We need a short adapter for our high-purity gas lines. It joins a metal-gasket face seal on a valve, regulator or flow controller to plain 1/4 inch steel tube. At the moment the fitters wait for a welder each time they add a purge or instrument line, and I want them to do it with the inch spanners they carry, 3/4 inch at most. Valve and tube are usually both fixed, so neither can be turned to make the joint. Reckon on 5,000 a year and aim to make one for 25 euros or less.

The valve end has a male 9/16-18 UNF thread and a raised sealing ring on a 7.85 mm circle. Its flat gasket is 11.9 mm outside, 5.6 inside and 0.7 thick. Our side needs a matching ring, and the thread must reach 12.7 mm past it. The tube is annealed stainless, 6.35 mm ±0.13, usually with a 0.89 wall but sometimes up to 1.65. Tubes are cut to go in 15.2 mm before tightening.

It carries nitrogen, argon, helium and hydrogen at up to 300 bar, or 200 bar on lines heated to 450 °C, and sometimes high vacuum. Helium leakage must stay below 1e-8 std cm³/s, and fitters must be able to leak-check the gasket in place. Keep the way through at least 4 mm clear and its walls at Ra 0.4 µm or better, with no grease in the gas. The sealing ring must stand at least 3 mm clear for inspection. From ring to outer tube end I have 55 mm, before tightening. The tube joint should survive ten remakes.

The designer's answer:

**Two fixed ends and one straight passage**

Neither valve nor tube can turn, so each end needs a nut that turns on its own while the gas-carrying piece stays still. At 450 °C rubber is out, so every seal is metal on metal. The usual tube has a bore of 6.35 − 2 × 0.89 = 4.57 mm. I make the passage 4.6 mm, so the adapter does not narrow the line.

At the valve end a loose nut pulls a flanged gland against the gasket. The nut has to be trapped, and that decides the layout. If the adapter were one piece, the nut would have to come on over the tube end, whose thread is 11.11 mm across. A nut bore of 11.2 would leave only a sliver of shoulder on the gland's 12.65 mm flange. After the edge chamfers that is about 8.5 mm², or over 1,000 MPa under the roughly 9 kN I expect from tightening. The spanner hexagon would have to pass through the same bore as well.

So I split the adapter into a gland and a body, slide the nut over the gland's tail, and butt weld the two. A screwed joint there would add a leak path. The nut's bore can then be 9.9 mm. It bears on about 31 mm² of flange, so 9 kN gives 290 MPa against the 450 MPa yield of strain-hardened bar.

**The weld sets the stem**

Welding anneals the steel, so at the joint I count on only 170 MPa. The stem is 9.4 mm outside and 4.6 inside. At 300 bar the combined stress at the bore is √3 × 30 × 9.4² / (9.4² − 4.6²) = 68 MPa, well under half of yield. A 6.35 mm stem would also hold the pressure, at 109 MPa. What rules it out is a careless push. A 125 N side load at the middle of the tube nut acts 27.7 mm from the weld and bends the 9.4 mm stem to 45 MPa. In the thinner stem it would reach 190 MPa, past yield.

Twist is worse, and sets the size. I estimate 13 N·m to make up the tube end. A fitter who forgets to hold the body sends all of it through a weld that then holds hydrogen at 300 bar. Annealed steel bears about 98 MPa in shear. A 7.4 mm stem would see about 190 MPa, and 9.0 mm would leave no margin. At 9.4 mm it is 85 MPa, and the weld yields only at about 15 N·m. That counts on a weld right through the 2.4 mm wall, which cut samples must show.

The body also has its own 12.7 mm hexagon between the tube thread and the weld. The fitter must hold it with a second spanner, or the bead may turn on its gasket.

The stub behind that hexagon is 9.8 mm long and the gland 15.2 mm, so the bead's tip is 25.0 mm from the hexagon. The 20.6 mm nut slides back against the hexagon and leaves the bead 4.4 mm proud. Slid forward for welding, it leaves 17.1 mm between nut and hexagon for the weld head.

**Coining the gasket without twisting it**

The gland's bead sits on the given 7.85 mm circle, 0.4 mm proud with a 0.8 mm radius. Its foot covers diameters 6.5 to 9.2, well inside the gasket. Behind the flange a 9.7 mm neck centres the nut's 9.9 bore, and a 30° ramp leads the nut up from the stem. One eighth of a turn advances the nut 1.411 / 8 = 0.18 mm and presses both beads into the gasket. Pressure at 300 bar pushes back with about 1.5 kN, far below the estimated 9 kN of preload.

Two 2.2 mm holes through the nut open beside the gasket's edge, outside the seal, so helium can be sprayed or sniffed there. The thread stops 0.6 mm short of them.

**Sealing and gripping the tube separately**

A flared tube would need a flaring tool on site. A single compression ring must be soft enough to seal and hard enough to bite. I use two ferrules and divide the work. The front one seals between tube and body, and the back one grips.

The body has a cone at 20° to the axis, opening to 8.4 mm. The front ferrule tapers at 13°, so its 7.3 mm nose touches first, with 1.10 mm of narrowing cone still ahead. Its rear has a 40° mouth that bends the back ferrule's nose down onto the tube. The ferrules start 1.02 mm apart. I expect 0.7 mm of that to close, which keeps the back ferrule pushing through its nose.

The thread is 7/16-20 UNF. A 3/8 inch thread is only 9.53 mm across, which leaves 0.56 mm outside the cone's mouth before any thread is cut. Make-up is 1¼ turns, or 1.59 mm. The nut starts 5.4 mm from the body's hexagon and ends 3.8 mm from it, so it never bottoms. The socket stops the tube 15.2 mm from the nut's outer end.

The back ferrule must be harder than the tube. A hardened skin would give more margin but adds a special treatment to a very small part, so for cost I choose cold-drawn 316 with a yield of 690 MPa. The estimated make-up thrust of 10 kN over its barrel, 8.0 mm outside and 6.5 inside, gives 585 MPa. That is close, and trials must confirm it. If the barrel yields, it needs a thicker wall.

**Bar, silver and acid**

At 5,000 a year everything is turned from bar. Castings would need tooling and could be porous in the gas wall, and a sintered back ferrule would lack the cold work I rely on. Body and gland are 316L for the weld; nuts and ferrules are 316. Both grades suit all four gases, hydrogen included. The body's cone, socket and thread are cut in one chucking so they share an axis. Flats are milled, bores honed and the bead lapped.

Stainless threads gall on each other and grease is barred, so both nuts get 5 µm of silver inside, away from the gas. Polishing acid strips silver, so body and gland are electropolished before the nut is trapped, and the washing after welding uses no acid. There are no bought parts; gasket and tube belong to the line.

Assembly starts with the female nut over the gland's tail, mouth towards the bead. The body is then butted on and orbitally TIG welded with argon inside. Outside, the weld may stand no more than 0.2 mm proud, or the nut won't slide back over it. After a look at the root, a proof test, a helium test and a wash, the front and back ferrules go in nose first and the tube nut is run on finger tight.

**Check against the brief**

- Fixed ends: met for turning, as both nuts turn on their own. The tube must still be able to draw back endwise to go in, 15.2 mm with the nut and ferrules in place. Whether fixed tubes can do that is still to be asked of the buyer.
- Spanners: met; the flats are 1/2, 9/16 and 3/4 inch.
- Valve end: met, with a 9/16-18 UNF thread, a 7.85 mm bead and 12.7 mm from bead to mouth.
- Tube entry: met at 15.2 mm. The ferrules and socket are 6.5 mm and the largest tube is 6.48. Even the tightest ferrule its tolerance allows is 6.489.
- 300 bar: met by calculation in the pressure walls, with 68 MPa at the weld and 102 MPa in the harder wall round the socket. The tube's grip is to be tested; pressure pulls on it with about 1 kN.
- 200 bar at 450 °C: the same walls see 46 and 68 MPa, below the roughly 92 MPa that annealed steel keeps even at 538 °C. Grip and sealing after heat cycles are to be tested.
- Leakage and vacuum: to be tested on every weldment, and on made-up joints in trials.
- Leak check in place: met by the two holes.
- Clear way: met as machined, at 4.6 mm. The weld root is to be tested on every piece, and could stand 0.3 mm proud all round before reaching 4 mm.
- Roughness: Ra 0.25 µm is specified on bores and cone; the weld root is to be tested.
- No grease: met on the threads, where silver replaces it. The ferrules and tube nut must also be washed free of cutting oil before they go on.
- Ring clear for inspection: met, 4.4 mm against at least 3.
- Length: met, 49.3 mm of the 55 allowed.
- Ten remakes: to be tested. I expect about 0.2 mm of cone to remain after the first make-up, or 0.02 mm for each remake. If they use more, the cone must be longer.
- 25 euros: not costed. Turning, plating, welding and testing must be priced before release. Bar turning and doing without a hardened skin serve it.

The weak spots are the annealed weld if the body's hexagon is not held, and the back ferrule's thin margin. The weld bears the estimated 13 N·m on its own, but with only about 2 N·m to spare, so trials must measure the make-up torque before release. More than 15 N·m would call for a thicker stem. A fitter who forgets the second spanner may also turn the bead on its gasket, so the gasket is leak-checked after the tube end is made up. On the largest, thickest tube the front ferrule may swell to touch the nut, and the body's first thread may spread by an estimated 0.15 mm. The nut could then run stiffly at a remake, so that tube belongs in the trials. If the nut does run stiffly, the first thread must be turned down and the ferrule's rear made slimmer. A scratched bead scraps the whole adapter, so it needs a protective cap, which isn't in the model yet.

design.py (build123d, millimetres) builds the pieces and their assembly, and ends with product, the parts list, where each made piece names the folder of its shop programs. Its other words: bodies: what moves as one, the first standing still; joins: how the copies of a body hold; joints: a tree, each at 0 in the pose drawn; after: joints that move first; stops: copies that meet at the end of a range; order: each copy with the way it comes from, and how far; show: about six seconds of the product at work; stands: false if it is held, hung or bolted down; comes_out: pulls right out; slack: loose by nature, but captive; part_of: the larger machine; yearly: how many are made in a year; spec: the ratings, loads, sizes and flows of such a product; tolerances: datums, sizes and fits that matter, by piece.

FILE: design.py
"""Adapter from a 1/4 inch female metal gasket face seal to a 1/4 inch twin-ferrule tube fitting."""
from math import radians, sqrt, tan

from build123d import *


# Every piece is turned about its own z, which points from the tube end to the face seal.
TUBE_BORE = 6.5  # in ferrules and socket: takes 1/4 inch tube to ASTM A269, 6.35 +-0.13
STEM_D = 9.4  # the body's stub and the gland's tail, welded end to end; the weld bears the tube nut's make-up torque
BORE = 4.6  # gas passage
BREAK, BORE_CHAMFER, ROOT_R = 0.2, 0.3, 0.3
NUT_CHAMFER, BODY_CHAMFER = 30, 15  # on the hexagons' corners, degrees from the end face

# Gland: face seal 1/4, short butt weld pattern
GLAND_L, TAIL_L = 15.2, 6
GLAND_NECK_D, RAMP_ANGLE = 9.7, 30  # the nut rides up the ramp onto the neck, which centres it
FLANGE_D, FLANGE_L = 12.65, 1.6
HEAD_D, HEAD_L = 11.4, 4.8  # from the bead's tip to the back of the flange
BEAD_D, BEAD_H, BEAD_R = 7.85, 0.4, 0.8
FLARE_D = 5.6  # the bore opens to that of the gasket

# Female nut: face seal 1/4 female, 9/16-18 UNF to ASME B1.1
SEAL_THREAD, SEAL_PITCH, SEAL_MINOR, SEAL_THREAD_L = 14.29, 1.411, 12.9, 10
FN_AF, FN_CORNERS, FN_L, FN_BACK_BORE = 19.05, 21.8, 20.6, 9.9
FN_COLLAR_D, FN_COLLAR_L, FN_COLLAR_R = 17.8, 2.9, 0.5
MOUTH_TO_BEAD = 12.7  # with the nut drawn up
TEST_HOLE_D, TEST_HOLE_Z = 2.2, 8.9
FN_DRAW = 5.5

# Body: 1/4 inch tube port, 7/16-20 UNF to ASME B1.1
PORT_THREAD, PORT_PITCH, PORT_MINOR, PORT_THREAD_L = 11.11, 1.27, 9.8, 7.4
BODY_NECK_D, BODY_NECK_R = 9.3, 0.6
BODY_AF, BODY_CORNERS, BODY_HEX_Z, BODY_HEX_L = 12.7, 14.5, 10.5, 6.2
BODY_TURN = 19  # degrees between the body's flats and the nuts'
STUB_L = 9.8
SOCKET_L = 7.6  # the tube stops 15.2 from the nut's end
CONE_D, CONE_ANGLE = 8.4, 20

# Front and back ferrule
FF_NOSE_D, BF_NOSE_D = 7.3, 7.2  # the front nose seals on the tube, the back one grips it
FF_D, FF_L, FF_ANGLE = 9, 4.6, 13  # flatter than the cone, so the nose seals first; the rear has room to lift in the nut
FF_MOUTH_D, FF_MOUTH_ANGLE = 8, 40  # cams the back ferrule into the tube
BF_D, BF_L, BF_NOSE_ANGLE = 8, 2.4, 25
BF_FLANGE_D, BF_FLANGE_L = 9.5, 0.9  # centred by the nut's core; clear of the front ferrule when made up
BF_LEAD_D = TUBE_BORE + 2 * BORE_CHAMFER  # lead-in for the tube
DRIVE_ANGLE = 15  # the nut's shoulder centres the back ferrule

# Tube nut
TN_AF, TN_CORNERS, TN_L, TN_LIP = 14.29, 16.3, 12.7, 2.5
TN_BORE = 6.6  # passes the largest tube after plating
TN_COLLAR_D, TN_COLLAR_L, TN_COLLAR_R = 13.6, 2.6, 0.6
TN_THREAD_L = 7.2  # enough for 1 1/4 turns past finger tight


def slope(angle):
    return tan(radians(angle))


def cone_length(large, small, angle):
    return (large - small) / 2 / slope(angle)


BEAD_HALF = sqrt(BEAD_R**2 - (BEAD_R - BEAD_H) ** 2)
RAMP_END = TAIL_L + cone_length(GLAND_NECK_D, STEM_D, RAMP_ANGLE)
FN_LIP = FN_L - MOUTH_TO_BEAD - HEAD_L
BODY_HEX_END = BODY_HEX_Z + BODY_HEX_L
BODY_L = BODY_HEX_END + STUB_L

# Places along the axis from the tube nut's end; finger tight, each piece just meets the next
BF_X = TN_LIP + cone_length(BF_LEAD_D, TN_BORE, 90 - DRIVE_ANGLE)
FF_X = BF_X + BF_L - cone_length(FF_MOUTH_D, BF_NOSE_D, FF_MOUTH_ANGLE)
BODY_X = FF_X + FF_L - cone_length(CONE_D, FF_NOSE_D, CONE_ANGLE)
GLAND_X = BODY_X + BODY_L
BEAD_X = GLAND_X + GLAND_L
FN_X = BEAD_X - HEAD_L - FN_LIP - FN_DRAW
FN_RETRACT = FN_X - BODY_X - BODY_HEX_END
TN_ENGAGED = TN_L - BODY_X
TN_OFF = -360 * TN_ENGAGED / PORT_PITCH
AXIS_Z = FN_AF / 2


def section(*points):
    """A half section to revolve, from corners given as (diameter, z)."""
    with BuildSketch(Plane.XZ, mode=Mode.PRIVATE) as half:
        Polygon(*[(d / 2, z) for d, z in points], align=None)
    return half.sketch


def rims(piece, *places):
    """The circular edges at each (diameter, z)."""
    circles = piece.edges().filter_by(GeomType.CIRCLE)
    return [e for e in circles for d, z in places if abs(2 * e.radius - d) + abs(e.arc_center.Z - z) < 1e-4]


def hexagon(af, corners, z0, z1, angle):
    """A hexagon with its corners turned off, and chamfered at both ends."""
    face = af - BREAK
    drop = (corners - face) / 2 * slope(angle)
    with BuildPart(mode=Mode.PRIVATE) as bar:
        with BuildSketch(Plane.XY.offset(z0)):
            RegularPolygon(af / 2, 6, major_radius=False, rotation=30)
        extrude(amount=z1 - z0)
        revolve(section((0, z0), (face, z0), (corners, z0 + drop), (corners, z1 - drop), (face, z1), (0, z1)), Axis.Z, mode=Mode.INTERSECT)
    return bar.part


def make_gland():
    back, face = GLAND_L - HEAD_L, GLAND_L - BEAD_H
    front = back + FLANGE_L
    with BuildPart() as gland:
        revolve(section((BORE, 0), (STEM_D, 0), (STEM_D, TAIL_L), (GLAND_NECK_D, RAMP_END), (GLAND_NECK_D, back), (FLANGE_D, back),
                        (FLANGE_D, front), (HEAD_D, front), (HEAD_D, face), (BORE, face)), Axis.Z)
        with BuildSketch(Plane.XZ):  # sealing bead
            with BuildLine():
                arc = ThreePointArc((BEAD_D / 2 - BEAD_HALF, face), (BEAD_D / 2, GLAND_L), (BEAD_D / 2 + BEAD_HALF, face))
                Line(arc @ 1, arc @ 0)
            make_face()
        revolve(axis=Axis.Z)
        chamfer(rims(gland, (BORE, face)), (FLARE_D - BORE) / 2)
        chamfer(rims(gland, (FLANGE_D, back), (FLANGE_D, front), (HEAD_D, face)), BREAK)
        fillet(rims(gland, (GLAND_NECK_D, back), (HEAD_D, front)), ROOT_R)
    return gland.part


def make_female_nut():
    with BuildPart() as nut:
        add(hexagon(FN_AF, FN_CORNERS, FN_COLLAR_L, FN_L, NUT_CHAMFER))
        with BuildSketch():
            Circle(FN_COLLAR_D / 2)
        extrude(amount=FN_COLLAR_L)
        fillet(rims(nut, (FN_COLLAR_D, 0)), FN_COLLAR_R)
        with Locations((0, 0, FN_L)):
            CounterBoreHole(FN_BACK_BORE / 2, SEAL_MINOR / 2, FN_L - FN_LIP)
            Hole(SEAL_THREAD / 2, SEAL_THREAD_L)
        chamfer(rims(nut, (FN_BACK_BORE, 0), (FN_BACK_BORE, FN_LIP)), BORE_CHAMFER)
        chamfer(rims(nut, (SEAL_THREAD, FN_L)), BREAK)
        with BuildSketch(Plane.YZ):  # two leak test holes
            with Locations((0, TEST_HOLE_Z)):
                Circle(TEST_HOLE_D / 2)
        extrude(amount=FN_AF, both=True, mode=Mode.SUBTRACT)
    return nut.part


def make_body():
    lead = cone_length(PORT_THREAD, BODY_NECK_D, 45)
    with BuildPart() as body:
        add(hexagon(BODY_AF, BODY_CORNERS, BODY_HEX_Z, BODY_HEX_END, BODY_CHAMFER))
        revolve(section((0, 0), (BODY_NECK_D, 0), (PORT_THREAD, lead), (PORT_THREAD, PORT_THREAD_L - lead), (BODY_NECK_D, PORT_THREAD_L),
                        (BODY_NECK_D, BODY_HEX_END - 1), (STEM_D, BODY_HEX_END - 1), (STEM_D, BODY_L), (0, BODY_L)), Axis.Z)
        fillet(rims(body, (BODY_NECK_D, BODY_HEX_Z)), BODY_NECK_R)
        fillet(rims(body, (STEM_D, BODY_HEX_END)), ROOT_R)
        revolve(section((0, 0), (CONE_D, 0), (TUBE_BORE, cone_length(CONE_D, TUBE_BORE, CONE_ANGLE)), (TUBE_BORE, SOCKET_L),
                        (BORE, SOCKET_L), (BORE, BODY_L), (0, BODY_L)), Axis.Z, mode=Mode.SUBTRACT)  # cone, socket, tube stop, bore
    return body.part


def make_front_ferrule():
    taper, mouth = cone_length(FF_D, FF_NOSE_D, FF_ANGLE), cone_length(FF_MOUTH_D, TUBE_BORE, FF_MOUTH_ANGLE)
    with BuildPart() as ferrule:
        revolve(section((FF_MOUTH_D, 0), (FF_D, 0), (FF_D, FF_L - taper), (FF_NOSE_D, FF_L), (TUBE_BORE, FF_L), (TUBE_BORE, mouth)), Axis.Z)
    return ferrule.part


def make_back_ferrule():
    drive, nose = cone_length(BF_FLANGE_D, BF_LEAD_D, 90 - DRIVE_ANGLE), cone_length(BF_D, BF_NOSE_D, BF_NOSE_ANGLE)
    with BuildPart() as ferrule:
        revolve(section((BF_LEAD_D, 0), (BF_FLANGE_D, drive), (BF_FLANGE_D, BF_FLANGE_L), (BF_D, BF_FLANGE_L), (BF_D, BF_L - nose),
                        (BF_NOSE_D, BF_L), (TUBE_BORE, BF_L), (TUBE_BORE, BORE_CHAMFER)), Axis.Z)
    return ferrule.part


def make_tube_nut():
    drive = cone_length(PORT_MINOR, TN_BORE, 90 - DRIVE_ANGLE)
    with BuildPart() as nut:
        add(hexagon(TN_AF, TN_CORNERS, TN_COLLAR_L, TN_L, NUT_CHAMFER))
        with BuildSketch():
            Circle(TN_COLLAR_D / 2)
        extrude(amount=TN_COLLAR_L)
        fillet(rims(nut, (TN_COLLAR_D, 0)), TN_COLLAR_R)
        revolve(section((0, 0), (TN_BORE, 0), (TN_BORE, TN_LIP), (PORT_MINOR, TN_LIP + drive), (PORT_MINOR, TN_L), (0, TN_L)),
                Axis.Z, mode=Mode.SUBTRACT)
        with Locations((0, 0, TN_L)):
            Hole(PORT_THREAD / 2, TN_THREAD_L)
        chamfer(rims(nut, (TN_BORE, 0)), BORE_CHAMFER)
        chamfer(rims(nut, (PORT_THREAD, TN_L)), BREAK)
    return nut.part


def on_axis(x, turn=0):
    return Location((x, 0, AXIS_Z), (0, 90, turn))


def thread(male, d, pitch, z0, z1):
    return [{"male": male, "d": d, "pitch": pitch, "from": [0, 0, z0], "to": [0, 0, z1]}]


if __name__ == "__main__":
    assembly = Compound(children=[
        on_axis(BODY_X, BODY_TURN) * make_body(),  # Body-1
        on_axis(GLAND_X) * make_gland(),  # Gland-1
        on_axis(FN_X) * make_female_nut(),  # Female nut-1
        on_axis(FF_X) * make_front_ferrule(),  # Front ferrule-1
        on_axis(BF_X) * make_back_ferrule(),  # Back ferrule-1
        on_axis(0) * make_tube_nut(),  # Tube nut-1
    ])

RATED_BAR = 351  # at room temperature
DERATING = {38: 1, 204: 0.96, 315: 0.85, 538: 0.76}  # deg C: share of that pressure
SILVER = "#d6c0a0 matt plating"
SEAT = {"size": [-0.02, 0.02], "position": 0.02, "ra": 0.25}  # a sealing cone, gauged 1 from its end; round within 0.005, angle +-0.5 degrees
WETTED = ["Body-1", "Gland-1", "Front ferrule-1"]
product = {
    "name": "Face seal to tube fitting adapter, 1/4 inch",
    "yearly": 5000,
    "part_of": "high-purity gas line",
    "stands": False,  # carried by the line at both ends
    "pieces": {  # 316 and 316L from strain-hardened bar to ASTM A479, yield 450 MPa; 170 MPa at the weld
        "Body": {"folder": "body", "material": "stainless steel 316L", "finish": "stainless steel",
                 "threads": thread(True, PORT_THREAD, PORT_PITCH, 0, PORT_THREAD_L)},
        "Gland": {"folder": "gland", "material": "stainless steel 316L", "finish": "stainless steel"},
        "Female nut": {"folder": "female_nut", "material": "stainless steel 316", "finish": "stainless steel", "inside": SILVER,
                       "threads": thread(False, SEAL_THREAD, SEAL_PITCH, FN_L, FN_L - SEAL_THREAD_L)},
        "Front ferrule": {"folder": "front_ferrule", "material": "stainless steel 316", "finish": "stainless steel"},
        # Harder than the tube by cold drawing (ASTM A276 condition B, yield 690 MPa), with no carburised skin
        "Back ferrule": {"folder": "back_ferrule", "material": "stainless steel 316", "finish": "stainless steel"},
        "Tube nut": {"folder": "tube_nut", "material": "stainless steel 316", "finish": "stainless steel", "inside": SILVER,
                     "threads": thread(False, PORT_THREAD, PORT_PITCH, TN_L, TN_L - TN_THREAD_L)},
    },
    "bodies": {"adapter": ["Body-1", "Gland-1"], "female nut": ["Female nut-1"], "tube nut": ["Tube nut-1"],
               "front ferrule": ["Front ferrule-1"], "back ferrule": ["Back ferrule-1"]},
    # Orbital TIG butt weld, no filler, argon inside, so that the root stays bright. Every weldment is borescoped,
    # proof tested at 1.5 times its rating, helium leak tested and washed. The low bead is drawn flush
    "joins": [["Gland-1", "Body-1", "weld"]],
    "joints": [
        # On the line's male end this nut is a screw: 5 turns on, then 1/8 turn to coin the gasket
        {"name": "seal", "type": "turn-slide", "on": "adapter", "moves": "female nut", "at": [FN_X, 0, AXIS_Z], "axis": [1, 0, 0],
         "range": [-FN_RETRACT, FN_DRAW], "slack": True},  # captive: off the gland's neck it hangs loose on the stem
        # With a tube in, the nut goes on to +450 degrees, the front ferrule down the cone and the back one into it,
        # as they yield onto the tube. Rigid pieces end at finger tight
        {"name": "grip", "type": "screw", "on": "adapter", "moves": "tube nut", "at": [BODY_X, 0, AXIS_Z], "axis": [1, 0, 0],
         "pitch": PORT_PITCH, "range": [TN_OFF, 0], "comes_out": True},
        # Off their cones the ferrules lie loose in the nut, and can also turn and tilt
        {"name": "back", "type": "slide", "on": "adapter", "moves": "back ferrule", "at": [BF_X, 0, AXIS_Z], "axis": [1, 0, 0],
         "range": [-TN_ENGAGED, 0], "after": {"grip": TN_OFF}, "comes_out": True},
        {"name": "front", "type": "slide", "on": "adapter", "moves": "front ferrule", "at": [FF_X, 0, AXIS_Z], "axis": [1, 0, 0],
         "range": [-TN_ENGAGED, 0], "after": {"grip": TN_OFF, "back": -TN_ENGAGED}, "comes_out": True},
    ],
    "stops": [{"joint": "seal.slide", "at": FN_DRAW, "between": ["Female nut-1", "Gland-1"]},
              {"joint": "seal.slide", "at": -FN_RETRACT, "between": ["Female nut-1", "Body-1"]},
              {"joint": "grip", "at": 0, "between": ["Tube nut-1", "Back ferrule-1"]},  # these three are finger tight, no hard stops
              {"joint": "back", "at": 0, "between": ["Back ferrule-1", "Front ferrule-1"]},
              {"joint": "front", "at": 0, "between": ["Front ferrule-1", "Body-1"]}],
    "order": [{"put": ["Gland-1"]},
              {"put": ["Female nut-1"], "from": [-1, 0, 0], "travel": 25},
              {"put": ["Body-1"], "from": [-1, 0, 0], "travel": 10},  # the nut is held fully forward for the weld
              {"put": ["Front ferrule-1"], "from": [-1, 0, 0], "travel": 10},
              {"put": ["Back ferrule-1"], "from": [-1, 0, 0], "travel": 10},
              {"put": ["Tube nut-1"], "from": [-1, 0, 0], "travel": 15}],  # screwed on, finger tight
    "show": [{"move": {"seal.slide": -FN_RETRACT}, "seconds": 1},  # bare the bead
             {"move": {"seal.slide": FN_DRAW}, "seconds": 1},
             {"move": {"seal.turn": 360}, "seconds": 1.2},
             {"move": {"grip": -900}, "seconds": 1.5},  # slacken for the tube
             {"move": {"grip": 0}, "seconds": 1.5}],
    # The bead, the cone and the taper seal: no scratch or chatter across them. The nuts' sizes hold after plating.
    "tolerances": {
        "Gland": {"general": "ISO 2768-fH", "datums": [[HEAD_D / 2, 0, GLAND_L - HEAD_L], [GLAND_NECK_D / 2, 0, RAMP_END + 1]],
                  "features": [{"at": [BEAD_D / 2, 0, GLAND_L], "place": 0.03, "profile": 0.02, "runout": 0.015, "ra": 0.1},
                               {"at": [HEAD_D / 2 - 0.5, 0, GLAND_L - BEAD_H], "place": 0.03},
                               {"at": [BORE / 2, 0, TAIL_L], "size": "H9", "ra": 0.25},
                               {"at": [FLANGE_D / 2, 0, GLAND_L - HEAD_L + FLANGE_L / 2], "size": "h9"},
                               {"at": [GLAND_NECK_D / 2, 0, RAMP_END + 1], "size": "h9"},
                               {"at": [STEM_D / 2, 0, TAIL_L / 2], "size": "h9"}]},
        "Body": {"general": "ISO 2768-fH", "datums": [[(CONE_D + BODY_NECK_D) / 4, 0, 0], [TUBE_BORE / 2, 0, SOCKET_L - 2]],
                 "features": [{"at": [CONE_D / 2 - slope(CONE_ANGLE), 0, 1], **SEAT},
                              {"at": [TUBE_BORE / 2, 0, SOCKET_L - 2], "size": "H9", "ra": 0.25},
                              {"at": [BORE / 2, 0, BODY_HEX_END], "size": "H9", "ra": 0.25},
                              {"at": [STEM_D / 2, 0, BODY_L - 2], "size": "h9"}]},
        "Front ferrule": {"general": "ISO 2768-fH", "datums": [[TUBE_BORE / 2, 0, FF_L / 2]],
                          "features": [{"at": [FF_NOSE_D / 2 + slope(FF_ANGLE), 0, FF_L - 1], **SEAT},
                                       {"at": [TUBE_BORE / 2, 0, FF_L / 2], "size": "JS8", "ra": 0.25}]},
        "Back ferrule": {"general": "ISO 2768-fH", "features": [{"at": [TUBE_BORE / 2, 0, BF_L / 2], "size": "H9"},
                                                                {"at": [BF_FLANGE_D / 2, 0, BF_FLANGE_L - BREAK], "size": "js10"}]},
        "Tube nut": {"general": "ISO 2768-fH", "datums": [[TN_AF / 2 - 1, 0, TN_L], [PORT_MINOR / 2, 0, TN_LIP + 1]],
                     "features": [{"at": [TN_BORE / 2, 0, TN_LIP / 2], "size": "JS10"},
                                  {"at": [PORT_MINOR / 2, 0, TN_LIP + 1], "size": "JS10"}]},
        "Female nut": {"general": "ISO 2768-fH", "datums": [[HEAD_D / 2, 0, FN_LIP], [SEAL_MINOR / 2, 0, FN_LIP + 1]],
                       "features": [{"at": [FN_BACK_BORE / 2, 0, FN_LIP / 2], "size": "JS10"},
                                    {"at": [SEAL_MINOR / 2, 0, FN_LIP + 1], "size": "JS10"}]},
    },
    "spec": {
        "mates": [["Female nut-1", "face seal 1/4 female"], ["Female nut-1", "face seal 1/4 female nut"],
                  ["Gland-1", "face seal 1/4 gland"], ["Body-1", "tube fitting 1/4", [0, 0, AXIS_Z], [-1, 0, 0]]],
        "wetted": WETTED, "vacuum": WETTED, "meets": ["N2", "Ar", "He", "H2"],
        "bar": RATED_BAR, "mbar": 1e-8, "range_c": [-28, 538], "grams": 59,
        "bar_at_c": [[celsius, round(RATED_BAR * share)] for celsius, share in DERATING.items()], "helium_leak_scc_s": 4e-9,
        "loads": [{"in": copy, "bar": RATED_BAR} for copy in ("Body-1", "Gland-1")],
        "flows": [{"of": "nitrogen", "bar": RATED_BAR, "in": [1, 0, AXIS_Z], "out": [BEAD_X - 1, 0, AXIS_Z], "bore": BORE}],
    },
}
